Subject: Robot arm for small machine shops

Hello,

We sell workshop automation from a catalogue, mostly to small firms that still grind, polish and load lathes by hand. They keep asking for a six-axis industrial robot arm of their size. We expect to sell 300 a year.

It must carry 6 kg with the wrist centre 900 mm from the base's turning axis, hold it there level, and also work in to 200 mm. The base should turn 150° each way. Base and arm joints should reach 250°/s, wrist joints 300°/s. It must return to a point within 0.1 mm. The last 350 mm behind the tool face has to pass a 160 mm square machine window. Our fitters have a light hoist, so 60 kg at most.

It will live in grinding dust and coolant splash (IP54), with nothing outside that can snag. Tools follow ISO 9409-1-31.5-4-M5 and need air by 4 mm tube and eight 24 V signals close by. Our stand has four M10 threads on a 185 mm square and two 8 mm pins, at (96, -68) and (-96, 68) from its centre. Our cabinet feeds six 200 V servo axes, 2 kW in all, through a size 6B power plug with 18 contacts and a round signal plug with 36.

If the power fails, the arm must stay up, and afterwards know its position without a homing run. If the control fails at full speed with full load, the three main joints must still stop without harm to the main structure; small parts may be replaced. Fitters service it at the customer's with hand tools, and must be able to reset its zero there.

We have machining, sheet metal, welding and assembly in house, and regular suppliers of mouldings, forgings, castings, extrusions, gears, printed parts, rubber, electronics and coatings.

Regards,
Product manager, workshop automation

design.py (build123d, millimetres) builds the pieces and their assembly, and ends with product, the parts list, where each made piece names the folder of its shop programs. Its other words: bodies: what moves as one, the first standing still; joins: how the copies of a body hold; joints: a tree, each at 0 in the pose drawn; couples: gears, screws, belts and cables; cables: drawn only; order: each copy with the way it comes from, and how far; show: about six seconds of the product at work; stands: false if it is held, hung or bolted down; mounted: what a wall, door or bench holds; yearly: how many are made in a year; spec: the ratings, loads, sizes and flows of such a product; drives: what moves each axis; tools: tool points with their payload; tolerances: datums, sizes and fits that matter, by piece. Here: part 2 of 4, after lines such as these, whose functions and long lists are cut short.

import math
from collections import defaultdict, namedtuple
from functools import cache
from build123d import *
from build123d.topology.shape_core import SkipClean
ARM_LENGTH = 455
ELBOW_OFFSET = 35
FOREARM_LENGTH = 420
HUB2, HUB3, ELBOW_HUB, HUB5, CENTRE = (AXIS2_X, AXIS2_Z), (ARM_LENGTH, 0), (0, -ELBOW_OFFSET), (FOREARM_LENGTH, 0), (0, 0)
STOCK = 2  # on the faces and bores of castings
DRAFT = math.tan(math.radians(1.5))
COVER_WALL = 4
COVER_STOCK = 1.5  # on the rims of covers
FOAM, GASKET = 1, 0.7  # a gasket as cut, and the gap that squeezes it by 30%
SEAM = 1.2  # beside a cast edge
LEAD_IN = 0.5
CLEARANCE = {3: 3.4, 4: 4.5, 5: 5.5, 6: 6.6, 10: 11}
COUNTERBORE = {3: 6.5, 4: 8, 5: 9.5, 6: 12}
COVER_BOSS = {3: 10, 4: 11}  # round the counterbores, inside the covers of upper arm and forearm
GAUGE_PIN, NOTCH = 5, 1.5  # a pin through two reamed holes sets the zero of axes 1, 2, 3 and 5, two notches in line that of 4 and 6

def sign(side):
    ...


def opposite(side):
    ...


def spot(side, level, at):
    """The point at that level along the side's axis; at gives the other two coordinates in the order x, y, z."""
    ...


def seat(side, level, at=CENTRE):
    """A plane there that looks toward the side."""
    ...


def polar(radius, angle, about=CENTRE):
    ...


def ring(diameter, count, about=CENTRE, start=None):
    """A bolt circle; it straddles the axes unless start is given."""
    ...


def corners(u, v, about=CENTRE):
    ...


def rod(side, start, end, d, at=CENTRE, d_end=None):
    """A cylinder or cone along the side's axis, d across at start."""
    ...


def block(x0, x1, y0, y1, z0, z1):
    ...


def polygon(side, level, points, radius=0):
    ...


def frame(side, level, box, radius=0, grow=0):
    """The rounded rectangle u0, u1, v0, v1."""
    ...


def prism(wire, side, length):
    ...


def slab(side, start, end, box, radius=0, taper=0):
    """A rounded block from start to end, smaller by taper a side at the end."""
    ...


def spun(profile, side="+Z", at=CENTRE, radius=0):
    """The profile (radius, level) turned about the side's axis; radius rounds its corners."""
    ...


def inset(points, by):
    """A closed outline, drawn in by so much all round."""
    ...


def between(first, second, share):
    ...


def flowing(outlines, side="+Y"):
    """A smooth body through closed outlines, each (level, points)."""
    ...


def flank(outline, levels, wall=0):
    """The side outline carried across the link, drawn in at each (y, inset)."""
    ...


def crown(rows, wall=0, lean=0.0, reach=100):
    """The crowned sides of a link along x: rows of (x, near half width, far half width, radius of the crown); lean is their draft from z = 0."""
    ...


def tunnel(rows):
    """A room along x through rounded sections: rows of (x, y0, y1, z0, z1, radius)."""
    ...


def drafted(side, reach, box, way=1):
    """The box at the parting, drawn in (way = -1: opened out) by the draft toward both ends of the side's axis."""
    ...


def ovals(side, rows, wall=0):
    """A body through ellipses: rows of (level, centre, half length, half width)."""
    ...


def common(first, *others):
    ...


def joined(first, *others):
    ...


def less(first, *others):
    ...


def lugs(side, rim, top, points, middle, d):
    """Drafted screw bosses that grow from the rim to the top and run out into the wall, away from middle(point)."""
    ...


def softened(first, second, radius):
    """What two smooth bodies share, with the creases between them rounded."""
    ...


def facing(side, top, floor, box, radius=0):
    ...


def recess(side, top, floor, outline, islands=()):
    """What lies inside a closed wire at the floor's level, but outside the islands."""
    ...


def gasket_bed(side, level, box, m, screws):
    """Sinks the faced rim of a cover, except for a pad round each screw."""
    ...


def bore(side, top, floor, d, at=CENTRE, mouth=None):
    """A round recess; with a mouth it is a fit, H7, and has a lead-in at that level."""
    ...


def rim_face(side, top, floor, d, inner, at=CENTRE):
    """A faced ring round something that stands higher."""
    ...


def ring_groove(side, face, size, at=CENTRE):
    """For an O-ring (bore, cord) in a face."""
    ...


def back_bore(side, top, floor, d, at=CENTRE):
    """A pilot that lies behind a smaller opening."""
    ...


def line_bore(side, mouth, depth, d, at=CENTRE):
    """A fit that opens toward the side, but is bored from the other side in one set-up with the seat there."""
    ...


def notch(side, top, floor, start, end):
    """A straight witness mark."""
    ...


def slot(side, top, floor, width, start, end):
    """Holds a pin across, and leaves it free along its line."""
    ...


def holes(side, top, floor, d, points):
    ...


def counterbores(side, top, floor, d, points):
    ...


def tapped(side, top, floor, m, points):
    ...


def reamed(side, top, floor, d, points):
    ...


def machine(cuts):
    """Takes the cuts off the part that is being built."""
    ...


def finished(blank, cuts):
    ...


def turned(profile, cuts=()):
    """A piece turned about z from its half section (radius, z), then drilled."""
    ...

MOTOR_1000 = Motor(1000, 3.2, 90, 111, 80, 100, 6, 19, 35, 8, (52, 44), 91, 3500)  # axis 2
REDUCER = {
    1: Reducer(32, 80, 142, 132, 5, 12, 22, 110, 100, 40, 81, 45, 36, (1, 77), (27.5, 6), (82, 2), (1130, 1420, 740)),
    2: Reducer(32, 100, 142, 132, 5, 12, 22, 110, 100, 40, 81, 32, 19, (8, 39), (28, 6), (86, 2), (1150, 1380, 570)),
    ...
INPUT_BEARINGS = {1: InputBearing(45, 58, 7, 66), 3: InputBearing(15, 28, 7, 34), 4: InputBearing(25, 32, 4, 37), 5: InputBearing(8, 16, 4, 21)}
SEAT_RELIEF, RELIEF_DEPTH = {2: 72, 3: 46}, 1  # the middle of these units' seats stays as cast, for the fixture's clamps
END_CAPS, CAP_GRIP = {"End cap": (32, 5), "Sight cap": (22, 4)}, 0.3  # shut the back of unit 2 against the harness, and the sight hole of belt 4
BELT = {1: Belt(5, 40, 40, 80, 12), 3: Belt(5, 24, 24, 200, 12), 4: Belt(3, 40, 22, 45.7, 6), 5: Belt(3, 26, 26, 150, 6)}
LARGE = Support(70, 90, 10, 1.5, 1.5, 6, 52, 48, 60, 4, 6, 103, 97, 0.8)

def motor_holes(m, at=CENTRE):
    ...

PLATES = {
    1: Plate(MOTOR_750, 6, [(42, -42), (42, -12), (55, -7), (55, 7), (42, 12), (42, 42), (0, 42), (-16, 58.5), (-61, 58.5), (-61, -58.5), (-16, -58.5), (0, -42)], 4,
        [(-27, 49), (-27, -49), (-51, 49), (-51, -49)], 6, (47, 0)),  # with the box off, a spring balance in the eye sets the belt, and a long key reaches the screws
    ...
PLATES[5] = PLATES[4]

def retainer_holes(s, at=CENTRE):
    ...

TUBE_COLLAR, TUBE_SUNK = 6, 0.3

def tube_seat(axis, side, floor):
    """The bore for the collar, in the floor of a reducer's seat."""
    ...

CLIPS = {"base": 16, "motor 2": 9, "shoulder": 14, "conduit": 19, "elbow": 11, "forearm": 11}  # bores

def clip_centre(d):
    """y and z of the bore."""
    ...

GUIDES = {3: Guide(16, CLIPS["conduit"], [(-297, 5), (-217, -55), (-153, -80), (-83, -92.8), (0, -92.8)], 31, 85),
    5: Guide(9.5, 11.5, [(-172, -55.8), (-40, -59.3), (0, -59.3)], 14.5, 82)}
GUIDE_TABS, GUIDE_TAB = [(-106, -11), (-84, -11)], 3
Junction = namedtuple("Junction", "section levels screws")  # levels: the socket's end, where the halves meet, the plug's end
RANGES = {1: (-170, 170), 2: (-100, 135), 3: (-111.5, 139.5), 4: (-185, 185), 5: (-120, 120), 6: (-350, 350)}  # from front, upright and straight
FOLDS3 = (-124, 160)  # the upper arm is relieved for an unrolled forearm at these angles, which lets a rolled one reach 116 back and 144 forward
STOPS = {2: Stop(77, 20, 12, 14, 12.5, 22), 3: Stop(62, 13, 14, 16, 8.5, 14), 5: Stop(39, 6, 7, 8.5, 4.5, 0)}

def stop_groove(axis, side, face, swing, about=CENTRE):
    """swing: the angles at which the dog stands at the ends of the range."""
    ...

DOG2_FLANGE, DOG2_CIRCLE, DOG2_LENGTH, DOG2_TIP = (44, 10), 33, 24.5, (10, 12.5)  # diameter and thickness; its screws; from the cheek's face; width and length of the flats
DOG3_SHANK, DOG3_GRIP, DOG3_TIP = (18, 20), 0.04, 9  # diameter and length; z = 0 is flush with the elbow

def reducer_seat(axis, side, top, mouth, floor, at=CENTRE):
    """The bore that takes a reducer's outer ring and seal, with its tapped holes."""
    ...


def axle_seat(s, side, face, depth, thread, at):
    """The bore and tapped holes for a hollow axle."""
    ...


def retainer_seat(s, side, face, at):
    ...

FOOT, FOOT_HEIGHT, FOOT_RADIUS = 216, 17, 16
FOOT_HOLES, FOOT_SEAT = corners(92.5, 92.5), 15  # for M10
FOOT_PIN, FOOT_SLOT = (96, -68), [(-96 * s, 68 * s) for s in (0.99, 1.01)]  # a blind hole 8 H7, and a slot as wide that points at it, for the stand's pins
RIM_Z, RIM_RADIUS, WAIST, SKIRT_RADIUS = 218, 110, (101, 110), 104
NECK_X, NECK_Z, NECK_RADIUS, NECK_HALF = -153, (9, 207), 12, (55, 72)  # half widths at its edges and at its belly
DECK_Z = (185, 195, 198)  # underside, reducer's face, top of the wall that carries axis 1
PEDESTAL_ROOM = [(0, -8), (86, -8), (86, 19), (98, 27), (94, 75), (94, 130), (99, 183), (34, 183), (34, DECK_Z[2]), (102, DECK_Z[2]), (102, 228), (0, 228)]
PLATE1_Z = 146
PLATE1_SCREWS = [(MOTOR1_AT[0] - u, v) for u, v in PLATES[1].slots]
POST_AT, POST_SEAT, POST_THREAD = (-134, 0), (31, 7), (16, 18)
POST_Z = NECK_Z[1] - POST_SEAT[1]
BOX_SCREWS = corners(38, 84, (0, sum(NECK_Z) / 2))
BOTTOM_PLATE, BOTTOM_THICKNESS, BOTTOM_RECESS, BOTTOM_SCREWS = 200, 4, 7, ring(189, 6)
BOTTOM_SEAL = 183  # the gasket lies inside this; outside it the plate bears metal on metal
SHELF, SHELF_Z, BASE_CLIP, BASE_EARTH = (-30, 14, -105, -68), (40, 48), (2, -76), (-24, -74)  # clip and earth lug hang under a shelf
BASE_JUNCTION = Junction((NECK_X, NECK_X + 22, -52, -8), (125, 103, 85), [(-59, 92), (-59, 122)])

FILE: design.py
JUNCTION_PAD = (-75, -53, 85, 129)
ZERO1 = (0, 91)  # under the far shoulder cover
PEDESTAL_CUTS = [
    facing("-Z", -6, 0, (-130, 130, -130, 130)),
    bore("-Z", -1, BOTTOM_RECESS, BOTTOM_PLATE + 1),
    bore("-Z", BOTTOM_RECESS - 1, BOTTOM_RECESS + GASKET, BOTTOM_SEAL),
    bore("-Z", 4, 22, 176),
    counterbores("-Z", PLATE1_Z - 4, PLATE1_Z, 18, PLATE1_SCREWS),
    tapped("-Z", PLATE1_Z, PLATE1_Z + 13, PLATES[1].screw, PLATE1_SCREWS),
    tapped("-Z", BOTTOM_RECESS, BOTTOM_RECESS + 7.5, 4, BOTTOM_SCREWS),
    holes("-Z", 0, 20, CLEARANCE[10], FOOT_HOLES),
    reamed("-Z", 0, 10, 8, [FOOT_PIN]),
    slot("-Z", -1, 10, 8, *FOOT_SLOT),
    counterbores("-Z", SHELF_Z[0] - 4, SHELF_Z[0], 22, [BASE_CLIP]),
    counterbores("-Z", SHELF_Z[0] - 4, SHELF_Z[0], 18, [BASE_EARTH]),
    tapped("-Z", SHELF_Z[0], SHELF_Z[1] + 1.5, 4, [BASE_CLIP, BASE_EARTH]),
    facing("+Z", RIM_Z + 6, RIM_Z, (-125, 125, -125, 125)),
    bore("+Z", DECK_Z[2] + 1, DECK_Z[1], REDUCER[1].inner, mouth=DECK_Z[2]),
    bore("+Z", DECK_Z[1] + 1, 180, 72),
    back_bore("+Z", DECK_Z[0], DECK_Z[0] - 4, 111),
    holes("+Z", DECK_Z[1], DECK_Z[0] - 1, CLEARANCE[5], ring(REDUCER[1].inner_circle, 12)),
    bore("+Z", NECK_Z[1] + 4, NECK_Z[1], 36, POST_AT),
    bore("+Z", NECK_Z[1] + 1, POST_Z, POST_SEAT[0], POST_AT),
    tapped("+Z", POST_Z, DECK_Z[0] - 6, POST_THREAD[0], [POST_AT]),
    reamed("+Z", DECK_Z[2], DECK_Z[2] - 8, GAUGE_PIN, [ZERO1]),
    counterbores("+Z", 22, FOOT_SEAT, 21, FOOT_HOLES),
    facing("-X", NECK_X - 6, NECK_X, (-90, 90, -5, 225)),
    tapped("-X", NECK_X, NECK_X + 11, 5, BOX_SCREWS),
    tapped("-X", NECK_X, NECK_X + 7.2, 4, BASE_JUNCTION.screws),
]


def barrel(x, edge, belly, z0, z1):
    """The section of neck and box: bellied sides, and a ridge above and below for their draft."""
    drop = DRAFT * edge
    sides = [Edge.make_three_point_arc((x, s * edge, z0), (x, s * belly, (z0 + z1) / 2), (x, s * edge, z1)) for s in (1, -1)]
    face = Face(Wire(sides + [Edge.make_line((x, s * edge, z), (x, 0, z + way * drop)) for s in (1, -1) for z, way in ((z0, -1), (z1, 1))]))
    return face.fillet_2d(NECK_RADIUS, [v for v in face.vertices() if abs(v.Y) > 1]).outer_wire()


@cache
def pedestal_skin():
    half, drop = FOOT / 2, DRAFT * FOOT / 2
    with BuildPart() as part:
        with BuildSketch(Plane.XZ):
            with BuildLine():
                Polyline((half, FOOT_HEIGHT), (half, 0), (0, 0), (0, RIM_Z + 7), (RIM_RADIUS, RIM_Z + 7), (RIM_RADIUS, RIM_Z))
                waist = ThreePointArc((RIM_RADIUS, RIM_Z), WAIST, (SKIRT_RADIUS, FOOT_HEIGHT + 7))
                TangentArc(waist @ 1, (half, FOOT_HEIGHT), tangent=waist % 1)
            make_face()
        revolve(axis=Axis.Z)
        plan = polygon("+Z", -STOCK, [(half + drop / 2, 0), (half - drop / 2, half), (drop / 2 - half, half), (-half - drop / 2, 0), (drop / 2 - half, -half),
            (half - drop / 2, -half)], FOOT_RADIUS)
        add(common(prism(plan, "+Z", 30), drafted("+Y", half + 2, (-150, 150, -20, FOOT_HEIGHT + drop * 0.7))))
        add(prism(barrel(NECK_X - 6, *NECK_HALF, *NECK_Z), "+X", 105))
        add(drafted("+Y", 120, (NECK_X - STOCK - 1.5, 150, -20, RIM_Z + STOCK + 2.5)), mode=Mode.INTERSECT)
    return part.part.solid()


@cache
def pedestal_room():
    neck = prism(barrel(NECK_X - 10, NECK_HALF[0] - 6, NECK_HALF[1] - 6, NECK_Z[0] + 13, DECK_Z[0] - 3), "+X", 110)
    pads = [slab("+X", NECK_X - 12, NECK_X + 12, JUNCTION_PAD, 4), *(rod("+X", NECK_X - 12, NECK_X + 16, 13, p) for p in BOX_SCREWS)]
    posts = [rod("+Z", PLATE1_Z - STOCK, DECK_Z[1], 15, p) for p in PLATE1_SCREWS]
    return less(joined(spun(PEDESTAL_ROOM, radius=3), less(neck, *pads)), *posts, slab("+Z", SHELF_Z[0] - STOCK, SHELF_Z[1], SHELF, 4))


def pedestal_casting():
    return less(pedestal_skin(), pedestal_room())


@cache
def make_pedestal():
    return finished(pedestal_casting(), PEDESTAL_CUTS)


def bottom_blank():
    with BuildSketch() as sketch:
        Circle(BOTTOM_PLATE / 2)
        with Locations(*BOTTOM_SCREWS):
            Circle(CLEARANCE[4] / 2, mode=Mode.SUBTRACT)
    return sketch.sketch


def make_bottom_plate():
    with BuildPart() as part:
        extrude(bottom_blank(), amount=BOTTOM_THICKNESS)
    return part.part


# The post that stops axis 1: a pin of tempered bar under a urethane cap, screwed in with thread lock. The cap takes a run-in at peak torque.
# At full speed and reach with the payload (260 J) the pin, plastic at 420 N m, bends 35 degrees and is then replaced. Its root is sunk 17 under the shoulder's nose,
# so it gives at 25 kN or less; the nose then has under 150 MPa in bending with shear, against a yield of 165.
POST_RELIEF, POST_COLLAR, POST_PIN = (13, 3), (POST_SEAT[0] - 0.2, POST_SEAT[1]), (15, 36)  # diameter and length
POST_TOP = POST_COLLAR[1] + POST_PIN[1]
POST_PROFILE = [(0, -POST_THREAD[1]), (POST_THREAD[0] / 2 - 1.3, -POST_THREAD[1]), (POST_THREAD[0] / 2, 1.3 - POST_THREAD[1]), (POST_THREAD[0] / 2, -POST_RELIEF[1]),
    (POST_RELIEF[0] / 2, -POST_RELIEF[1]), (POST_RELIEF[0] / 2, 0), (POST_COLLAR[0] / 2, 0), (POST_COLLAR[0] / 2, POST_COLLAR[1] - 1), (POST_COLLAR[0] / 2 - 1, POST_COLLAR[1]),
    (POST_PIN[0] / 2, POST_COLLAR[1]), (POST_PIN[0] / 2, POST_TOP - LEAD_IN), (POST_PIN[0] / 2 - LEAD_IN, POST_TOP), (0, POST_TOP)]
POST_FLATS = [facing("+Z", POST_TOP + 1, POST_TOP - 7, (-15, 15, *sorted((s * 6.5, s * 25)))) for s in (1, -1)]
POST_CAP, POST_SKIRT = (24, 38), (34, 10)
POST_SLEEVE = [(POST_PIN[0] / 2 - 0.25, 0), (POST_SKIRT[0] / 2, 0), (POST_SKIRT[0] / 2, POST_SKIRT[1] - 1), (POST_SKIRT[0] / 2 - 1, POST_SKIRT[1]),
    (POST_CAP[0] / 2, POST_SKIRT[1]), (POST_CAP[0] / 2, POST_CAP[1] - 1), (POST_CAP[0] / 2 - 1, POST_CAP[1]), (0, POST_CAP[1]), (0, POST_PIN[1]), (POST_PIN[0] / 2 - 0.25, POST_PIN[1])]


def make_stop_post():
    return turned(POST_PROFILE, POST_FLATS)


def make_stop_buffer():
    return turned(POST_SLEEVE)


# ---------------------------------------------------------------- connector box
BOX_BACK, BOX_WALL = -228, 5
BOX_HALF = (45, 59)  # at its back
BOX_SIDE = [(-140, 220), (-156, 204), (-172, 182), (-197, 163), (BOX_BACK - STOCK, 151), (BOX_BACK - STOCK, 84), (-203, 11), (-140, 3)]
BOX_SIDE_ROOM = [(-140, 204), (-153, 198), (-169, 178), (-195, 158), (BOX_BACK + 7, 147), (BOX_BACK + 7, 85), (-199, 16), (-140, 12)]
POWER_AT, SIGNAL_AT = (-30, 112), (14, 128)
POWER_FLANGE, POWER_HOOD, POWER_WINDOW = (43, 80), (43, 60), (35, 52)  # size 6B housing to EN 175301-801, with its holes on 32 x 70
POWER_SCREWS, SIGNAL_SCREWS = corners(16, 35, POWER_AT), corners(12, 12, SIGNAL_AT)
BOARD_X, BOARD_AT, BOARD_SIZE, BOARD_THICKNESS, BOARD_RADIUS = -174, (0, 73), (84, 76), 1.6, 2
BOARD_HOLES = [(-37.5, -33.5), (37.5, -33.5), (37.5, 33.5), (-3, 33.5), (-37.5, 5)]
ENCODER_HEADERS, FEED_HEADER = [(7 * k - 3, 12) for k in range(6)], (16, 25.5)  # JST PH: one for each axis, and one for the lead to the signal connector
HEADER_TOP = BOARD_THICKNESS + 6
CELLS_AT, HOLDER_PEGS = [(-26, -7), (-26, -26)], [(2.75, 6), (49.23, -6)]  # AA holders
BOARD_SCREWS = [(BOARD_AT[0] + u, BOARD_AT[1] + v) for u, v in BOARD_HOLES]
BOX_SEAT = NECK_X - 7.5
EARTH_AT, AIR_AT = (42, 124), (14, 97)
BOX_RIM = (-100, 100, -20, 240)


def round_power(size, grow=0.0):
    """A rectangle about the power connector."""
    return [middle + s * (length / 2 + grow) for middle, length in zip(POWER_AT, size) for s in (-1, 1)]


BOX_CUTS = [
    facing("+X", NECK_X + 4, NECK_X, BOX_RIM),
    gasket_bed("+X", NECK_X, BOX_RIM, 5, BOX_SCREWS),
    counterbores("+X", BOARD_X + 4, BOARD_X, 13, BOARD_SCREWS),
    tapped("+X", BOARD_X, BOARD_X - 7, 3, BOARD_SCREWS),
    counterbores("+X", BOARD_X + 4, BOARD_X, 13, [EARTH_AT]),
    tapped("+X", BOARD_X, BOARD_X - 9, 4, [EARTH_AT]),
    counterbores("+X", BOARD_X + 4, BOX_BACK + 6, 8, SIGNAL_SCREWS),
    holes("+X", NECK_X, BOX_SEAT - 1, CLEARANCE[5], BOX_SCREWS),
    facing("-X", BOX_BACK - 4, BOX_BACK, (-75, 75, 65, 170)),
    facing("-X", BOX_BACK - 1, BOX_BACK + 10, round_power(POWER_WINDOW), 4),
    bore("-X", BOX_BACK - 1, BOX_BACK + 10, 21, SIGNAL_AT),
    holes("-X", BOX_BACK, BOX_BACK + 7, CLEARANCE[3], SIGNAL_SCREWS),
    tapped("-X", BOX_BACK, BOX_BACK + 9, 4, POWER_SCREWS),
    tapped("-X", BOX_BACK, BOX_BACK + 9, 12, [AIR_AT]),
    counterbores("-X", -215, BOX_SEAT, COUNTERBORE[5], BOX_SCREWS),
]


def box_body(side, wall, start):
    """Bellied like the neck, narrowing to the back, under the side outline."""
    sections = [barrel(x, edge - wall, belly - wall, NECK_Z[0] + rise + wall, NECK_Z[1] - rise - wall)
        for x, (edge, belly), rise in ((start, NECK_HALF, 0), (BOX_BACK - 4, BOX_HALF, 3))]
    top = Edge.make_spline([(x, -90, z) for x, z in side[:5]])
    rest = Wire.make_polygon([(x, -90, z) for x, z in side[4:] + side[:1]], close=False)
    return common(Solid.make_loft(sections), prism(Wire([top, *rest.edges()]), "+Y", 180))


@cache
def box_form():
    """Skin and room, as cast."""
    rim = NECK_X + COVER_STOCK
    pads = lugs("+X", rim + 2, -215, BOX_SCREWS, lambda p: (p[0] * 0.6, sum(NECK_Z) / 2), 14)
    posts = [rod("+X", BOARD_X + STOCK, BOX_BACK, 9, p, 12) for p in (*BOARD_SCREWS, EARTH_AT)]
    land = slab("+X", BOX_BACK + 14, BOX_BACK - STOCK, round_power(POWER_FLANGE, 2), 5, 0.6)
    return joined(box_body(BOX_SIDE, 0, rim), land), less(box_body(BOX_SIDE_ROOM, BOX_WALL, rim + 1), *pads, *posts)


@cache
def make_connector_box():
    return finished(less(*box_form()), BOX_CUTS)


def make_battery_board():
    with BuildPart() as part:
        with BuildSketch():
            RectangleRounded(*BOARD_SIZE, BOARD_RADIUS)
            with Locations(*BOARD_HOLES):
                Circle(1.6, mode=Mode.SUBTRACT)
            with Locations(*CELLS_AT), Locations(*HOLDER_PEGS):
                Circle(1.32, mode=Mode.SUBTRACT)
        extrude(amount=BOARD_THICKNESS)
    return part.part


LUG_SHEET, LUG_LENGTH = 0.8, 15


def make_earth_lug():
    with BuildPart() as part:
        add([rod("+Z", 0, LUG_SHEET, 8), block(0, 9, -2, 2, 0, LUG_SHEET), rod("+X", 7, LUG_LENGTH, 5, (0, 2.5))])
        add(rod("+Z", -1, 2, 4.3), mode=Mode.SUBTRACT)
    return part.part


def gland(d, length):
    """A ribbed cable gland along +z."""
    r, ribs = d / 2, []
    for z in (0.12, 0.3, 0.48):
        ribs += [(r - 1.5, z * length), (r, z * length), (r, (z + 0.12) * length), (r - 1.5, (z + 0.12) * length)]
    return spun([(0, -8), (r - 1.5, -8), *ribs, (r - 1.5, 0.66 * length), (r, 0.66 * length), (r, length - 4), (r - 4, length), (r - 7, length),
        (r - 7, length - 3), (0, length - 3)])


POWER_CUTS = [counterbores("+X", BOX_BACK + 1, BOX_BACK - 6, CLEARANCE[4], POWER_SCREWS)]
SIGNAL_CUTS = [tapped("+X", BOX_BACK, BOX_BACK - 6, 3, SIGNAL_SCREWS)]


def make_power_connector():
    """Bulkhead housing, insert and hood with its gland, as one body without contacts"""
    y, z = POWER_AT
    with BuildPart() as part:
        add(slab("+X", BOX_BACK, BOX_BACK - 5, round_power(POWER_FLANGE), 3))
        add(slab("+X", BOX_BACK - 5, BOX_BACK - 52, round_power(POWER_HOOD), 3))
        add(slab("+X", BOX_BACK, BOX_BACK + 12, round_power(POWER_WINDOW, -0.5), 4))
        add(Pos(BOX_BACK - 37, y, z - POWER_HOOD[1] / 2) * Rot(0, 197, 0) * gland(24, 42))
        machine(POWER_CUTS)
    return part.part


def make_signal_connector():
    """Angled round socket with its plug, as one body without contacts"""
    y, z = SIGNAL_AT
    with BuildPart() as part:
        add(slab("+X", BOX_BACK, BOX_BACK - 9, (y - 16, y + 16, z - 16, z + 16), 4))
        add(rod("+X", BOX_BACK + 12, BOX_BACK - 14, 20, SIGNAL_AT))
        add(Pos(BOX_BACK - 15, y, z + 3) * Rot(0, -52, 0) * gland(27, 28))
        add(block(BOX_BACK, BOX_BACK + 12, y - 20, y + 20, z - 20, z + 20).cut(rod("+X", BOX_BACK - 1, BOX_BACK + 13, 20, SIGNAL_AT)), mode=Mode.SUBTRACT)
        machine(SIGNAL_CUTS)
    return part.part


# ---------------------------------------------------------------- shoulder
SHOULDER_Z, COVER_FOOT, TURRET_TOP = RIM_Z + 1, 260, 263  # lower rim; lower edge of the covers; where the fork begins
FORK_INSIDE, FORK_OUTSIDE = 62, 72
SHOULDER_SIDE = [*(polar(89, a, HUB2) for a in (150, 120, 90, 60, 30, 0)), (104, 361), (86, 332), (75, 306), (76, 283), (88, 266), (112, 254), (135, 235), (100, 205),
    (0, 200), (-100, 205), (-135, 235), (-112, 256), (-92, 275), (-80, 305), (-72, 350), (-64, 400)]
SHOULDER_CREASE = [*(polar(71, a, HUB2) for a in (150, 120, 90, 60, 30, 0)), (85, 364), (66, 334), (58, 306), (60, 283), (74, 266), (100, 254), (125, 235), (95, 210),
    (0, 205), (-95, 210), (-125, 235), (-104, 256), (-82, 275), (-68, 305), (-57, 350), (-46, 400)]
SHOULDER_CROWN = [(250, (0, 0), 109, 109), (290, (1, 0), 113, 112), (340, (11, 0), 138, 123), (400, (25, 0), 170, 132), (450, (25, 0), 170, 127), (505, (25, 0), 160, 113)]
SADDLE = [(-120, 242), (0, 288), (120, 233)]  # floor of the fork's opening
DRUM, DRUM_END, SEAT2 = 166, 0, 118  # the reducer's seat is a faced boss on the drum's end
NOSE = ((101, (-20, 20, 221, 252)), (136, (-8, 8, 224, 235)))
NOSE_BACKING = (70, 110, -26, 26, 222, 260)  # solid from wall to wall
REDUCER1_Z = DECK_Z[1] + REDUCER[1].length
REDUCER2_Y = 41
SPLINE2_Y = REDUCER2_Y - REDUCER[2].length
MOTOR2_Y, MOTOR2_O_RING = SPLINE2_Y - 10, (84, 1.5)  # the ring lies under the motor's flange
BOSS1_Z = DECK_Z[2] + 3
CABLE_WINDOW, WINDOW_FLARE = (-22, 22, 264, 280), 15
SHOULDER_COVER_SCREWS = {50: [polar(67, a, HUB2) for a in (0, 60, 120, 180)], 40: [(-48, 339)], 35: [(57, 320)], 30: [(-40, 270)], 20: [(58, 270)]}  # by length
SHOULDER_SCREWS = [p for points in SHOULDER_COVER_SCREWS.values() for p in points]
SHOULDER_CLIP, CLIP_LEAN, SHOULDER_EARTH = (-36, 306), 18, (42, 298)  # a clip on each cheek; the lug is on the far one
DOG2_ANGLE, ZERO2_ANGLE = -100, 105
DOG2_AT = polar(STOPS[2].radius, DOG2_ANGLE, HUB2)
DOG2_SCREWS = ring(DOG2_CIRCLE, 4, DOG2_AT, DOG2_ANGLE + 45)
ZERO2 = polar(STOPS[2].radius, ZERO2_ANGLE, HUB2)
SHOULDER_CUTS = [
    bore("-Z", BOSS1_Z - 4, BOSS1_Z, 170),
    rim_face("-Z", SHOULDER_Z - 6, SHOULDER_Z, 2 * RIM_RADIUS + 10, 188),
    *reducer_seat(1, "-Z", BOSS1_Z - 1, BOSS1_Z, REDUCER1_Z),
    tube_seat(1, "-Z", REDUCER1_Z),
    bore("-Z", REDUCER1_Z + TUBE_COLLAR - 1, REDUCER1_Z + 14, 34),
    counterbores("-Z", 240, 248, 10, [ZERO1]),
    reamed("-Z", 248, COVER_FOOT, GAUGE_PIN, [ZERO1]),
    *(facing(s, sign(s) * 112, sign(s) * FORK_OUTSIDE, (-130, 140, COVER_FOOT - SEAM, 520)) for s in ("+Y", "-Y")),
    *(tapped(s, sign(s) * FORK_OUTSIDE, sign(s) * (FORK_OUTSIDE - 7.2), 4, SHOULDER_SCREWS) for s in ("+Y", "-Y")),
    bore("+Y", FORK_OUTSIDE + 3, FORK_INSIDE - 2, LARGE.outer, HUB2, FORK_OUTSIDE),
    retainer_seat(LARGE, "+Y", FORK_OUTSIDE, HUB2),
    tapped("+Y", FORK_OUTSIDE, FORK_OUTSIDE - 7.2, 4, [SHOULDER_CLIP, SHOULDER_EARTH]),
    tapped("-Y", -FORK_OUTSIDE, 7.2 - FORK_OUTSIDE, 4, [SHOULDER_CLIP]),
    bore("+Y", FORK_OUTSIDE + 3, FORK_INSIDE - 2, STOPS[2].dog, DOG2_AT, FORK_OUTSIDE),
    tapped("+Y", FORK_OUTSIDE, FORK_INSIDE - 2, 6, DOG2_SCREWS),
    reamed("+Y", FORK_OUTSIDE, FORK_INSIDE - 2, GAUGE_PIN, [ZERO2]),
    back_bore("+Y", SPLINE2_Y + 4, SPLINE2_Y, SEAT2 + 6, HUB2),
    bore("-Y", MOTOR2_Y - 4, MOTOR2_Y, 116, HUB2),
    *line_bore("-Y", MOTOR2_Y, SPLINE2_Y + STOCK + 1 - MOTOR2_Y, MOTOR_1000.pilot, HUB2),
    ring_groove("-Y", MOTOR2_Y, MOTOR2_O_RING, HUB2),
    counterbores("-Y", MOTOR2_Y - 1, MOTOR2_Y + 5.5, COUNTERBORE[5], ring(REDUCER[2].inner_circle, 12, HUB2, 0)),
    holes("-Y", MOTOR2_Y + 5.5, SPLINE2_Y + 0.5, CLEARANCE[5], ring(REDUCER[2].inner_circle, 12, HUB2, 0)),
    tapped("-Y", MOTOR2_Y, SPLINE2_Y + 2, MOTOR_1000.screw, motor_holes(MOTOR_1000, HUB2)),
]


def shoulder_flank(levels, wall=0):
    return flowing([(y, inset(between(SHOULDER_SIDE, SHOULDER_CREASE, share), wall)) for y, share in levels])


def shoulder_nose():
    return Solid.make_loft([frame("+X", x, box, 3) for x, box in NOSE])


@cache
def shoulder_skin():
    """Before the fork is opened."""
    y = FORK_OUTSIDE + STOCK
    fork = common(shoulder_flank([(-y, 0.1), (0, -0.26), (y, 0.1)]), ovals("+Z", SHOULDER_CROWN), block(-200, 200, -99, 99, TURRET_TOP - 8, 600))
    turret = common(rod("+Z", 200, 280, 2 * RIM_RADIUS), drafted("+Y", 120, (-150, 150, SHOULDER_Z - STOCK - 2.5, TURRET_TOP)))
    return joined(turret, fork, shoulder_nose(), rod("+Z", BOSS1_Z - STOCK, SHOULDER_Z + 5, 158))


@cache
def shoulder_gap():
    """The fork's opening, round the drum that holds the axis 2 motor."""
    (x0, z0), top, (x1, z1) = SADDLE
    y = -FORK_INSIDE
    outline = Wire([Edge.make_three_point_arc(*((x, y, z) for x, z in SADDLE)),
        *Wire.make_polygon([(x1, y, z1), (x1 + 20, y, 400), (x1, y, 510), (x0, y, 510), (x0, y, z0)], close=False).edges()])
    gap = prism(outline, "+Y", 2 * FORK_INSIDE)
    gap = gap.fillet(9, gap.edges().filter_by(GeomType.CIRCLE))
    r = DRUM / 2
    boss = [(SEAT2 / 2 + 1, DRUM_END), (SEAT2 / 2, SPLINE2_Y + STOCK), (0, SPLINE2_Y + STOCK)]
    return less(gap, spun([(0, y - 1), (r + 4, y - 1), (r + 3, y + 1), (r, y + 3), (r, DRUM_END - 2), (r - 2, DRUM_END), *boss], "+Y", HUB2), shoulder_nose())


@cache
def shoulder_rooms():
    under = less(spun([(79, 190), (103, 190), (103, 246), (79, 243)], radius=3), block(*NOSE_BACKING))
    pocket = spun([(0, 190), (REDUCER[1].outer / 2 - STOCK, 190), (REDUCER[1].outer / 2 - STOCK, REDUCER1_Z - STOCK), (15, REDUCER1_Z - STOCK), (15, 255), (0, 255)])
    arch = Wire([Edge.make_three_point_arc((-70, -54, 267), (0, -54, 282), (70, -54, 263)),
        *Wire.make_polygon([(70, -54, 263), (66, -54, 248), (-66, -54, 248), (-70, -54, 267)], close=False).edges()])
    flared = (*CABLE_WINDOW[:3], CABLE_WINDOW[3] + WINDOW_FLARE)
    windows = [Solid.make_loft([frame("+Y", s * 52, CABLE_WINDOW, 5), frame("+Y", s * 80, flared, 5)], ruled=True) for s in (1, -1)]
    passage = joined(pocket, prism(arch, "+Y", 108), *windows)
    motor = spun([(0, -80), (60, -80), (60, -58), (76, -54), (76, MOTOR2_Y - STOCK), (MOTOR_1000.pilot / 2 - STOCK, MOTOR2_Y - STOCK),
        (MOTOR_1000.pilot / 2 - STOCK, 10), (0, 10)], "+Y", HUB2, 2)
    motor = joined(motor, *(rod("+Y", -80, -50, 32, p) for p in motor_holes(MOTOR_1000, HUB2)))  # room for the drill's chuck
    return [under, passage, motor, rod("+Y", 55, 80, LARGE.outer - 2 * STOCK, HUB2)]


def shoulder_casting():
    return less(less(shoulder_skin(), shoulder_gap()), *shoulder_rooms())


def make_shoulder():
    return finished(shoulder_casting(), SHOULDER_CUTS)


def cover_cuts(side, rim, box, m, seats):
    """For a cover that looks toward the side and lies on its link at the level rim; seats: level under the heads, and the screws there."""
    up, back = sign(side), opposite(side)
    cuts = [facing(back, rim - up * (STOCK + 1), rim, box), gasket_bed(back, rim, box, m, [p for points in seats.values() for p in points])]
    for level, points in seats.items():
        cuts += [counterbores(side, level + up * 27, level, COUNTERBORE[m], points), holes(back, rim, level + up, CLEARANCE[m], points)]
    return cuts


def shoulder_cover_cuts(side):
    up = sign(side)
    return cover_cuts(side, up * FORK_OUTSIDE, (-130, 150, 225, 525), 4, {up * (FORK_OUTSIDE + length - 6): points for length, points in SHOULDER_COVER_SCREWS.items()})


@cache
def shoulder_cover_form(side):
    rim, top = FORK_OUTSIDE - COVER_STOCK, 136
    if side == "-Y":
        return [body.mirror(Plane.XZ) for body in shoulder_cover_form("+Y")]
    levels = [(rim - 1, 0.06), (103, 0.41), (top, 1.04)]
    outside = common(softened(shoulder_flank(levels), ovals("+Z", SHOULDER_CROWN), 5), slab("+Y", rim, top, (-200, 200, COVER_FOOT, 600), taper=DRAFT * 66))
    inside = common(shoulder_flank(levels, COVER_WALL), ovals("+Z", SHOULDER_CROWN, COVER_WALL),
        slab("+Y", rim - 1, top, (-200, 200, COVER_FOOT + COVER_WALL, 600), taper=DRAFT * 66))
    return outside, less(inside, *lugs("+Y", rim - 2, top, SHOULDER_SCREWS, lambda p: HUB2 if p[1] > 390 else (p[0], 300) if p[1] < 280 else (0, p[1]), 10))


@cache
def make_shoulder_cover(side):
    return finished(less(*shoulder_cover_form(side)), shoulder_cover_cuts(side))


# ---------------------------------------------------------------- upper arm
ARM_END = [polar(75, a, HUB3) for a in (-90, -60, -30, 0, 30, 60, 90)]
ARM_SIDE = [*(polar(89, a) for a in (90, 120, 150, 180, 210, 240, 270)), (28, -85.5), (55, -74), (92, -55), (135, -40), (195, -35), (250, -39.5), (300, -46), (340, -53),
    (380, -62), (420, -71), *ARM_END, (420, 72), (380, 65), (330, 61), (270, 60), (200, 61), (135, 65), (90, 72), (55, 80), (28, 86)]
ARM_ROUNDING = [(-125, 6), (0, 0), (125, 6)]
ARM_CROWN = [(-100, 58, 63.5, 2400), (-60, 58, 63.5, 2400), (-20, 58, 63.5, 2400), (15, 58, 63.5, 2000), (50, 58, 63, 1400), (125, 59, 61, 400), (200, 70, 76, 220),
    (270, 89, 93, 200), (340, 105, 105, 250), (410, 116, 116, 400), (480, 120, 120, 600), (550, 120, 120, 600)]
FRONT_VALLEY = [(140, (0, -70), 22, 27), (195, (0, -70), 36, 52), (250, (0, -70), 42, 47), (300, (0, -70), 47, 52), (350, (0, -70), 49, 78)]
VALLEY_BACK = [(125, (0, -70), 26, 25), (160, (0, -70), 34, 49), (195, (0, -70), 42, 58), (245, (0, -70), 44, 50)]  # its wall, inside
BACK_RELIEF = [(-70, 0), (-70, 51), (0, 68), (70, 51), (70, 0)]  # room for the folded elbow, across axis 4
FRONT_RELIEF = [(-67, 0), (-64, -26), (-61, -46), (-58.5, -57), (-46, -65), (0, -69.5), (46, -65), (58.5, -57), (61, -46), (64, -26), (67, 0)]
ARM_ROOM = [(93, -46, 49, -46, 61, 18), (135, -49, 50, -31, 57, 18), (180, -52, 56, -21.5, 54, 16), (215, -43, 60, -18, 54, 12), (255, -42, 62, -17.5, 53, 10),
    (285, -42, 62, -16.5, 46, 8), (300, -42, 60, -11, 36, 8)]
ARM_HALF, CROTCH_X = 57, 338  # inner faces of the fork; where it opens
CROTCH_RADIUS = 125  # its hollow in plan, for the elbow
CHEEK_ARC, CHEEK_RADIUS = (317, -5), 120  # the round end of the cheek's seat
LAND_X, LAND_Y, CHEEK_BOSS = 300, -68, 12  # the cheek bears on a land and two bosses at one level, beside the folded forearm
CHEEK_GAP = 0.3  # under the rest of it; a bead of liquid sealant closes this joint and is no piece
HUB_LIP, HUB_FACE, HUB_BACK, DRUM_ROOM = 2.5, 6, 59, DRUM + 5
BELT_SEAT = 72
PAD_X, ARM_PAD = 205, -72  # the seat of the cheek is cast this high: the arm lies on it for its first set-up
LUG, LUG_Y, LUG_SCREW = (-106, -78, -7, 19), (13, 39), (-96, 8)  # a screw caps its hole
CAPPED_AT, CAPPED_Y = (88, -38), -48  # a screw caps a blind hole
SPLINE3_Y = 66
REDUCER3_Y = SPLINE3_Y - REDUCER[3].length
MOTOR3_TURN = 180 - math.degrees(math.asin(15 / BELT[3].centres))
MOTOR3_AT = polar(BELT[3].centres, MOTOR3_TURN, HUB3)
MOTOR3_WINDOW = (MOTOR3_AT[0] - 35, MOTOR3_AT[0] + 35, MOTOR3_AT[1] - 33, MOTOR3_AT[1] + 33)
CHEEK_WINDOW, WINDOW_RAMP = (216, 298, -13, 29), 30  # it opens out inward, for the conduit
UPPER_SCREWS, LOWER_SCREWS = [(332, -29), (332, 46)], [(260, -25), (260, 50)]
CHEEK_SCREWS = [(30, 8, 14, UPPER_SCREWS), (14, 10, 12, LOWER_SCREWS)]  # length, how far in the arm, depth tapped, places
CHEEK_DOWELS = [(234, 46), (280, -22)]
BELT_COVER_SIDE = [*(polar(71, a, HUB3) for a in (-90, -60, -30, 0, 30, 60, 90)), (420, 68), (380, 62), (330, 58.5), (270, 57), (232, 55.5), (209, 47), (202, 16),
    (207, -16), (230, -27), (270, -33), (330, -44), (380, -56), (420, -66)]

BELT_COVER_CROWN = [(190, 90, 96, 200), (260, 90, 103, 200), (350, 90, 112, 250), (455, 90, 121, 300), (550, 90, 116, 300)]
BELT_COVER_SCREWS = {20: [(213, 35), (213, -3), (346, 49), (372, -45)], 30: [polar(60, a, HUB3) for a in (90, 0, -90)]}
BELT_SCREWS = [p for points in BELT_COVER_SCREWS.values() for p in points]


def plate_screws(axis, motor_at, turn):
    """Where a motor plate's slots lie when its x points along the angle turn."""
    return [polar(math.hypot(u, v), turn + math.degrees(math.atan2(v, u)), motor_at) for u, v in PLATES[axis].slots]


def cheek_recess():
    """What lies inside the round end, up to the land and round the bosses of the lower screws."""
    y, turn = CHEEK_GAP - ARM_HALF, math.degrees(math.acos((LAND_X - CHEEK_ARC[0]) / CHEEK_RADIUS))
    arc = Edge.make_three_point_arc(*(spot("-Y", y, polar(CHEEK_RADIUS, a, CHEEK_ARC)) for a in (turn, 180, -turn)))
    outline = Wire([arc, Edge.make_line(arc @ 1, arc @ 0)])
    bosses = [Wire.make_circle(CHEEK_BOSS / 2, seat("-Y", y, p)) for p in LOWER_SCREWS]
    return recess("-Y", ARM_PAD - 8, y, Face(outline).fillet_2d(12, outline.vertices()).outer_wire(), bosses)


PLATE3_SCREWS = plate_screws(3, MOTOR3_AT, MOTOR3_TURN)
STOP2_GROOVE = stop_groove(2, "+Y", HUB_BACK, [DOG2_ANGLE + 270 + end for end in RANGES[2]])
ZERO3_ANGLE = -45  # with the forearm square to the arm
ZERO3 = polar(STOPS[3].radius, ZERO3_ANGLE, HUB3)
ARM_CUTS = [
    facing("+Y", 80, BELT_SEAT, (170, 550, -95, 95)),
    facing("+Y", 68, HUB_BACK, (-105, 108, -105, 105)),
    *axle_seat(LARGE, "+Y", HUB_BACK, 22, 10.5, CENTRE),
    STOP2_GROOVE,
    reamed("+Y", HUB_BACK, HUB_BACK - 8, GAUGE_PIN, [polar(STOPS[2].radius, ZERO2_ANGLE - 90)]),
    reamed("+Y", BELT_SEAT, ARM_HALF - 3, GAUGE_PIN, [ZERO3]),
    bore("+Y", BELT_SEAT + 1, ARM_HALF - 5, INPUT_BEARINGS[3].hub + 2, HUB3),
    holes("+Y", BELT_SEAT, SPLINE3_Y - 1, CLEARANCE[4], ring(REDUCER[3].inner_circle, 12, HUB3)),
    tapped("+Y", BELT_SEAT, BELT_SEAT - 8.5, 4, BELT_SCREWS + PLATE3_SCREWS),
    facing("-Y", -80, LAND_Y, (LAND_X - 55, 365, -85, 85)),
    cheek_recess(),
    facing("-Y", ARM_HALF - 7, ARM_HALF, (CROTCH_X + 4, 550, -95, 95)),
    bore("-Y", ARM_HALF - 1, SPLINE3_Y, REDUCER[3].inner, HUB3, ARM_HALF),
    bore("-Y", HUB_LIP - 2, HUB_FACE, DRUM_ROOM - 1),
    *reducer_seat(2, "-Y", HUB_FACE - 1, HUB_FACE, REDUCER2_Y),
    *(tapped("-Y", LAND_Y, LAND_Y + depth, 6, points) for _, _, depth, points in CHEEK_SCREWS),
    reamed("-Y", -ARM_HALF, -ARM_HALF + 8, 6, CHEEK_DOWELS),
    counterbores("-Y", -62, CAPPED_Y, COUNTERBORE[6], [CAPPED_AT]),
    tapped("-Y", CAPPED_Y, CAPPED_Y + 10, 6, [CAPPED_AT]),
    counterbores("-Y", LUG_Y[0] - 2, LUG_Y[0] + 4, COUNTERBORE[5], [LUG_SCREW]),
    tapped("-Y", LUG_Y[0] + 4, LUG_Y[0] + 14, 5, [LUG_SCREW]),
]


@cache
def arm_form():
    """The upper arm with its cheek, before either is cut from it."""
    return softened(flank(ARM_SIDE, ARM_ROUNDING), crown(ARM_CROWN, lean=DRAFT), 6)


@cache
def fold_reliefs():
    """Room for the elbow and the forearm, folded past the stops of axis 3: a rolled forearm needs it within them."""
    back, front = (Pos(ARM_LENGTH, 0, 0) * Rot(0, end, 0) * Pos(0, 0, ELBOW_OFFSET) for end in FOLDS3)
    a, b, top, c, d = (spot("+X", 40, p) for p in BACK_RELIEF)
    hollow = prism(Wire([Edge.make_three_point_arc(b, top, c), *Wire.make_polygon([c, d, a, b], close=False).edges()]), "+X", 160)
    lines = [Edge.make_spline([(x, share * y, z) for y, z in FRONT_RELIEF]) for x, share in ((109, 0.97), (219, 1.03))]
    forearm = Solid.make_loft([Wire([line, Edge.make_line(line @ 1, line @ 0)]) for line in lines], ruled=True)
    return [common(back * hollow, slab("+Z", 1, 90, (200, CROTCH_X + 8, -ARM_HALF - 0.3, ARM_HALF + 0.3), taper=-3)), front * forearm, back * Rot(180, 0, 0) * forearm]


@cache
def arm_skin():
    lean = DRAFT * 75
    body = less(arm_form(), block(PAD_X, 600, -200, ARM_PAD, -110, 110))
    body = less(body, drafted("+Z", 110, (100, 600, BELT_SEAT + 1.5 + lean, 200), -1))
    for relief in (ovals("+X", FRONT_VALLEY), *fold_reliefs()):
        body = less(body, relief)
    body = less(body, drafted("+Z", 110, (CROTCH_X + 1.5, 600, -100, ARM_HALF - 1.5 - lean), -1))
    body = less(body, common(spun([(0, -20), (CROTCH_RADIUS + 1, -20), (CROTCH_RADIUS, 0), (CROTCH_RADIUS + 1, 20), (0, 20)], "+Z", HUB3), block(300, 400, -53, 53, -30, 30)))
    lug = slab("+Y", *LUG_Y, LUG, 10)
    return joined(body, lug.fillet(2, lug.faces().filter_by(Axis.Y).edges()))


@cache
def arm_rooms():
    """The recess for the shoulder's drum."""
    r = REDUCER[2].outer / 2 - STOCK
    drum = joined(rod("+Y", -75, HUB_LIP, DRUM_ROOM), block(-100, 26, -75, HUB_LIP, -95, 95))
    floor, middle, relief, axle = REDUCER2_Y - STOCK, SEAT_RELIEF[2] / 2, REDUCER2_Y + RELIEF_DEPTH, LARGE.spigot / 2 - STOCK
    hub = spun([(0, 0), (r, 0), (r, floor), (middle + 1, floor), (middle, relief), (axle, relief), (axle, 70), (0, 70)], "+Y")
    boss = rod("+Y", -60, -31, 20, CAPPED_AT)
    ramp = Solid.make_loft([frame("+Y", y, (CHEEK_WINDOW[0] + 1 - out, CHEEK_WINDOW[0] + 30, -12, 28), 8)
        for y, out in ((-ARM_HALF + 1, 0), (-ARM_HALF + 22, WINDOW_RAMP))], ruled=True)
    inside = joined(less(tunnel(ARM_ROOM), boss, ovals("+X", VALLEY_BACK)), hub, slab("+X", 0, 110, (33, 54, -11.5, 11.5), 3), slab("+Y", -80, -35, CHEEK_WINDOW, 10), ramp,
        slab("+Y", 50, 85, MOTOR3_WINDOW, 8), slab("+Y", 50, 85, (MOTOR3_AT[0] - 43, MOTOR3_AT[0], 8.5, 27.5), 2))
    return [drum, inside]


def arm_casting():
    drum, inside = arm_rooms()
    return less(less(arm_skin(), drum), inside)


def make_upper_arm():
    return finished(arm_casting(), ARM_CUTS)


@cache
def belt_cover_form():
    rim, levels = BELT_SEAT - COVER_STOCK, [(BELT_SEAT - 3, 0), (98, 2), (126, 7)]
    outside = common(softened(flank(BELT_COVER_SIDE, levels), crown(BELT_COVER_CROWN), 5), block(100, 600, rim, 150, -99, 99))
    inside = common(flank(BELT_COVER_SIDE, levels, COVER_WALL), crown(BELT_COVER_CROWN, COVER_WALL))
    inside = common(inside, block(100, 600, rim - 1, 150, -99, 99))
    return outside, less(inside, *lugs("+Y", rim - 3, 126, BELT_SCREWS, lambda p: (250, p[1]) if p[0] < 250 else (min(p[0], ARM_LENGTH), 0), COVER_BOSS[4]))


BELT_COVER_CUTS = cover_cuts("+Y", BELT_SEAT, (170, 560, -105, 105), 4, {BELT_SEAT + length - 7: points for length, points in BELT_COVER_SCREWS.items()})


@cache
def make_belt_cover():
    return finished(less(*belt_cover_form()), BELT_COVER_CUTS)


# ---------------------------------------------------------------- detachable cheek and oval cover
OVAL = [(524, 0), (515, -34), (490, -60), (452, -68), (405, -55), (367, -31), (345, -4), (341, 20), (354, 42), (380, 55), (425, 65), (462, 68), (491, 58), (515, 34)]
OVAL_BOSS = [(560, 0), (545, -55), (505, -90), (445, -85), (403, -58), (366, -32), (344, -4), (340, 20), (353, 43), (379, 57), (418, 74), (465, 90), (510, 85), (545, 50)]
OVAL_SEAT, OVAL_FLOOR = -111, -69
OVAL_CROWN = [(330, 119, 99, 420), (440, 125, 99, 420), (540, 119, 99, 420)]
OVAL_SCREWS = [(515, -13), (457, -60), (390, -37), (350, 14), (410, 54), (483, 53)]
CHEEK_ROOM = [(222, -67, -50, -13, 29, 5), (260, -79, -50, -13, 29, 8), (300, -90.5, -50, -13, 29, 8), (326, -96, -50, -13, 29, 8)]
CLIP_SEAT = GUIDES[3].corners[-1][1] + clip_centre(CLIPS["conduit"])[1]
CHEEK_CLIP, CHEEK_EARTH = (392, clip_centre(CLIPS["conduit"])[0]), (374, -16)
DOG3_ANGLE = 45  # in the elbow
STOP3_GROOVE = stop_groove(3, "+Y", -ARM_HALF, [DOG3_ANGLE - end for end in RANGES[3]], HUB3)
CHEEK_CUTS = [
    facing("+Y", -ARM_HALF + 4, -ARM_HALF, (185, 550, -95, 95)),
    recess("+Y", -ARM_HALF + 1, LAND_Y, frame("+Y", LAND_Y, (LAND_X - 0.5, CROTCH_X + 3, -90, 90), 12)),
    reamed("+Y", -ARM_HALF, -ARM_HALF - 8, 6, CHEEK_DOWELS),
    facing("-Y", OVAL_SEAT - 4, OVAL_SEAT, (320, 550, -95, 95)),
    bore("-Y", OVAL_FLOOR - 5, OVAL_FLOOR, LARGE.retainer + 2, HUB3),
    bore("-Y", OVAL_FLOOR - 3, -ARM_HALF + 2, LARGE.outer, HUB3, OVAL_FLOOR),
    tapped("+Y", -ARM_HALF, OVAL_FLOOR - 3.5, 3, retainer_holes(LARGE, HUB3)),
    tapped("-Y", OVAL_SEAT, OVAL_SEAT + 9, 4, OVAL_SCREWS),
    facing("-Y", OVAL_FLOOR - 5, OVAL_FLOOR, (CHEEK_EARTH[0] - 8, CHEEK_EARTH[0] + 8, CHEEK_EARTH[1] - 7, CHEEK_EARTH[1] + 24), 6),
    tapped("+Y", -ARM_HALF, OVAL_FLOOR - 3.5, 4, [CHEEK_EARTH]),
    counterbores("-Y", CLIP_SEAT - STOCK - 1, CLIP_SEAT, 16, [CHEEK_CLIP]),
    tapped("-Y", CLIP_SEAT, CLIP_SEAT + 7.2, 4, [CHEEK_CLIP]),
    STOP3_GROOVE,
    counterbores("+Y", -ARM_HALF + 1, LAND_Y, CHEEK_BOSS + 1, LOWER_SCREWS),
    *(counterbores("-Y", -112, LAND_Y + grip - length, COUNTERBORE[6], points) for length, grip, _, points in CHEEK_SCREWS),
    *(holes("-Y", LAND_Y + grip - length, LAND_Y + 1, CLEARANCE[6], points) for length, grip, _, points in CHEEK_SCREWS),
]
OVAL_CUTS = cover_cuts("-Y", OVAL_SEAT, (310, 555, -100, 100), 4, {OVAL_SEAT - 5: OVAL_SCREWS})


@cache
def cheek_skin():
    top = OVAL_SEAT - STOCK
    boss = common(flank(OVAL_BOSS, [(top - 1, 0), (-103, -4), (-92, -16)]), flank(ARM_SIDE, ARM_ROUNDING, 1.5), block(300, 440, -130, -80, -99, 99))
    face, end = -ARM_HALF + STOCK, 2 * (CHEEK_RADIUS - SEAM)
    body = common(arm_form(), joined(rod("+Y", face, top - 3, end, CHEEK_ARC, end - DRAFT * 120), block(CHEEK_ARC[0], 600, face, top - 3, -150, 150)))
    return common(joined(body, boss), block(100, 600, top, 0, -150, 150))


def oval_middle(p):
    return (min(max(p[0], 390), ARM_LENGTH), 14 if p[0] < 400 else 0)


@cache
def cheek_room():
    floor = OVAL_FLOOR - STOCK
    bowl = less(flank(OVAL, [(-120, 5), (floor, 5)]), *lugs("+Y", -122, floor + 1, OVAL_SCREWS, oval_middle, 8))
    bowl = less(bowl, rod("+Y", CLIP_SEAT - STOCK, floor + 1, 13, CHEEK_CLIP, 14))
    way_in = Solid.make_loft([frame("+X", x, (y, floor - 1, -12, 28), 6) for x, y in ((310, -92), (382, -105))], ruled=True)
    return joined(bowl, tunnel(CHEEK_ROOM), way_in, rod("+Y", -80, -50, LARGE.outer - 2 * STOCK, HUB3))


def cheek_casting():
    return less(cheek_skin(), cheek_room(), *fold_reliefs()[1:])


def make_cheek():
    return finished(cheek_casting(), CHEEK_CUTS)


@cache
def oval_cover_form():
    rim, levels = OVAL_SEAT + COVER_STOCK, [(OVAL_SEAT + 3, -0.3), (-118, 0.8), (-128, 3)]
    outside = common(softened(flank(OVAL, levels), crown(OVAL_CROWN), 2.5), block(300, 600, -150, rim, -99, 99))
    inside = common(flank(OVAL, [(rim + 1, 12), (-128, 17)]), crown(OVAL_CROWN, COVER_WALL))
    return outside, less(inside, *lugs("+Y", rim + 2, -128, OVAL_SCREWS[2:4], oval_middle, COVER_BOSS[4]))  # at the narrow end


@cache
def make_oval_cover():
    return finished(less(*oval_cover_form()), OVAL_CUTS)


# ---------------------------------------------------------------- elbow
ELBOW_SIDE = [(135, 65), (110, 65), (50, 61), (0, 54), (-62, 40), (-88, 10), (-95, -30), (-85, -66), (-62, -90), (-30, -103), (5, -107), (45, -99), (80, -84),
    (110, -66), (135, -55), (150, 0)]
ELBOW_ROUNDING = [(-60, 11), (0, 0), (60, 11)]
ELBOW_HALF, ELBOW_FRONT, ELBOW_BACK = 56, 110, -62
ELBOW_OPENING, ELBOW_FLOOR = (-45, 25, -73, 30), REDUCER3_Y - 6  # the floor carries unit 3
FLOOR_HOLE = 30  # the fixture's clamps bear round it
ELBOW_SCREWS = corners(49, 36, (0, -24))
SPLINE4_X, WALL4_X, PLATE4_X = ELBOW_FRONT - 2, 100, 71
MOTOR4_TURN = -102
MOTOR4_AT = polar(BELT[4].centres, MOTOR4_TURN)
PLATE4_SCREWS = plate_screws(4, MOTOR4_AT, MOTOR4_TURN)
INPUT4_BORE = 42  # lets the pulley through
DOG3_AT, DOG3_FLOOR = polar(STOPS[3].radius, DOG3_ANGLE, ELBOW_HUB), DOG3_SHANK[1] - ELBOW_HALF
SIGHT_HOLE = (90, -28)  # belt 4 is seen and plucked through it, beyond the reach of the upper arm's fork
ELBOW_CLIP, ELBOW_EARTH, JUNCTION_SCREWS = (32, 0), (33, -69), [(33, -58), (33, -12)]  # on the rear rim
ELBOW_CUTS = [
    *(facing(s, sign(s) * (ELBOW_HALF + 3), sign(s) * ELBOW_HALF, (-80, 130, -125, 80)) for s in ("+Y", "-Y")),
    *reducer_seat(3, "+Y", ELBOW_HALF + 1, ELBOW_HALF, REDUCER3_Y, ELBOW_HUB),
    bore("+Y", ELBOW_HALF + 1, ELBOW_HALF - 10, END_CAPS["Sight cap"][0], SIGHT_HOLE, ELBOW_HALF),
    reamed("+Y", ELBOW_HALF, ELBOW_HALF - 8, GAUGE_PIN, [polar(STOPS[3].radius, ZERO3_ANGLE + 90, ELBOW_HUB)]),
    notch("+Y", ELBOW_HALF + 1, ELBOW_HALF - 0.5, (ELBOW_FRONT - 6, 0), (ELBOW_FRONT + 3, 0)),
    *axle_seat(LARGE, "-Y", -ELBOW_HALF, 13, 12, ELBOW_HUB),
    bore("-Y", -ELBOW_HALF - 1, DOG3_FLOOR, DOG3_SHANK[0], DOG3_AT, -ELBOW_HALF),
    holes("-Y", DOG3_FLOOR, DOG3_FLOOR + 6, 5, [DOG3_AT]),
    facing("+X", ELBOW_FRONT + 5, ELBOW_FRONT, (-75, 75, -90, 80)),
    bore("+X", ELBOW_FRONT + 1, SPLINE4_X, REDUCER[4].inner, mouth=ELBOW_FRONT),
    bore("+X", SPLINE4_X + 1, WALL4_X - 4, INPUT4_BORE),
    back_bore("+X", WALL4_X, WALL4_X - 4, 62),
    holes("+X", SPLINE4_X, WALL4_X - 1, CLEARANCE[3], ring(REDUCER[4].inner_circle, 12)),
    counterbores("+X", ELBOW_FRONT + 1, PLATE4_X + 11, 5, PLATE4_SCREWS),
    tapped("+X", PLATE4_X + 11, PLATE4_X - 1.5, 4, PLATE4_SCREWS),
    facing("-X", ELBOW_BACK - 5, ELBOW_BACK, (-75, 75, -110, 60)),
    counterbores("-X", PLATE4_X - 4, PLATE4_X, 13, PLATE4_SCREWS),
    tapped("-X", ELBOW_BACK, ELBOW_BACK + 7, 3, ELBOW_SCREWS),
    tapped("-X", ELBOW_BACK, ELBOW_BACK + 7.2, 4, [ELBOW_CLIP, ELBOW_EARTH, *JUNCTION_SCREWS]),
]
ELBOW_COVER = ((-55, 55, -82, 33), 18, 18)  # outline, corner radius, depth
ELBOW_COVER_CUTS = cover_cuts("-X", ELBOW_BACK, (-85, 85, -115, 65), 3, {ELBOW_BACK - 6: ELBOW_SCREWS})


@cache
def elbow_skin():
    body = common(flank(ELBOW_SIDE, ELBOW_ROUNDING), drafted("+Y", ELBOW_HALF + STOCK, (ELBOW_BACK - STOCK - 1, ELBOW_FRONT + STOCK + 1, -200, 200)))
    r, floor, middle, relief = REDUCER[3].outer / 2 - STOCK, REDUCER3_Y + STOCK, SEAT_RELIEF[3] / 2, REDUCER3_Y - RELIEF_DEPTH
    return less(body, spun([(0, 60), (r, 60), (r - 1, floor), (middle + 1, floor), (middle, relief), (0, relief)], "+Y", ELBOW_HUB))


@cache
def elbow_room():
    space = joined(slab("+Y", -46, ELBOW_FLOOR, (-55, WALL4_X - STOCK, -150, 150)), slab("+Y", 20, 49, (64, WALL4_X - STOCK, -150, 150)))
    key_ways = [rod("+X", -75, 70, 6, p) for p in ring(REDUCER[4].inner_circle, 12) if p[0] > ELBOW_FLOOR - 3]  # for the driver, to the screws of unit 4
    room = joined(common(flank(ELBOW_SIDE, ELBOW_ROUNDING, 5.5), space), slab("+X", -75, -45, ELBOW_OPENING, 12), rod("+X", 90, 120, INPUT4_BORE - 2 * STOCK),
        rod("+Y", -65, -40, LARGE.spigot - 2 * STOCK, ELBOW_HUB), rod("+Y", ELBOW_FLOOR - 5, REDUCER3_Y + 5, FLOOR_HOLE, ELBOW_HUB), *key_ways)
    return less(room, rod("+Y", -50, DOG3_FLOOR + 4, DOG3_SHANK[0] + 12, DOG3_AT, DOG3_SHANK[0] + 10), *(rod("+X", PLATE4_X - STOCK, ELBOW_FRONT, 11, p) for p in PLATE4_SCREWS))


def elbow_casting():
    return less(elbow_skin(), elbow_room())


def make_elbow():
    return finished(elbow_casting(), ELBOW_CUTS)


@cache
def elbow_cover_form():
    box, radius, depth = ELBOW_COVER
    rim = ELBOW_BACK + COVER_STOCK
    outside = slab("+X", rim, ELBOW_BACK - depth, box, radius, 2)
    inside = slab("+X", rim + 1, ELBOW_BACK - depth + COVER_WALL, (box[0] + 12, box[1] - 12, box[2] + 6, box[3] - 4.5), radius - 6, 2)
    back = lambda body, r: body.fillet(r, body.faces().sort_by(Axis.X)[0].edges())
    return back(outside, 7), back(inside, 4)


@cache
def make_elbow_cover():
    return finished(less(*elbow_cover_form()), ELBOW_COVER_CUTS)


# The forearm's leads and the air part at a junction behind the cover, so that the forearm comes off with its harness
ELBOW_JUNCTION = Junction((ELBOW_BACK, ELBOW_BACK + 18, -10, 24), (-56, -34, -16), JUNCTION_SCREWS)


# ---------------------------------------------------------------- forearm
FOREARM_STATIONS = (380, 320, 250, 180, 112, 80)
# At each y: the radius at the wrist, then the half height at each station
FOREARM_HEIGHTS = {0: (53, 56.5, 62, 66, 67, 65, 60), 51: (51.5, 53, 56.5, 59.5, 60.5, 58.5, 54), 71: (42, 44, 47, 50, 51, 50, 45)}
FOREARM_CROWN = [(60, 59, 59, 300), (130, 62, 62, 280), (220, 66, 66, 240), (320, 69.5, 69.5, 220), (410, 69.5, 69.5, 200), (490, 66, 66, 200)]
FOREARM_ROOT, COVER_START, SIDE_SEAT = ELBOW_FRONT + 1, 119.5, 51
SLOT_HALF, SLOT_END = 44, (375, 60)  # centre and length of its round end
FOREARM_ROOM = [(144, -44, 44, -59, 59, 26), (200, -44, 44, -61, 61, 26), (260, -44, 44, -59, 59, 26), (309, -44, 44, -56, 56, 26)]
REDUCER4_X = SPLINE4_X + REDUCER[4].length
REDUCER5_Y = 25
SPLINE5_Y = REDUCER5_Y + REDUCER[5].length
MOTOR5_AT, PLATE5_Y = (FOREARM_LENGTH - BELT[5].centres, 0), 37
PLATE5_SCREWS = plate_screws(5, MOTOR5_AT, 180)
CARRIER, CARRIER_TAIL, CARRIER_PLATE = 82, (-68, 33), 4
CARRIER_ROOM = (CARRIER + 4, CARRIER_PLATE + 0.5)  # diameter and depth, milled off the cover's three bosses at the wrist
CARRIER_SCREWS = [(u, v) for u in (-47, -61) for v in (-26, 26)]
FOREARM_SCREWS = [(129, 51), (129, -51), (277, 51), (305, -49), (403, 44.5), (403, -44.5), (467.5, 0)]
TOOL_PORTS, DRAIN_PORTS = [(256, -18), (294, -18)], [(146, -24), (164, -24)]
PORT_Z, DRAIN_Z = 59, -61
FOREARM_CLIP, FOREARM_EARTH, GUIDE_ANGLE = (222, 44), (238, -44), -8.5  # on the near side
GUIDE_SCREWS = [polar(math.hypot(u, v), GUIDE_ANGLE + math.degrees(math.atan2(v, u)), HUB5) for u, v in GUIDE_TABS]
STOP5_ANGLE, ZERO5_ANGLE = 190, -15
STOP5_PIN = polar(STOPS[5].radius, STOP5_ANGLE, HUB5)
ZERO5 = polar(STOPS[5].radius, ZERO5_ANGLE, HUB5)
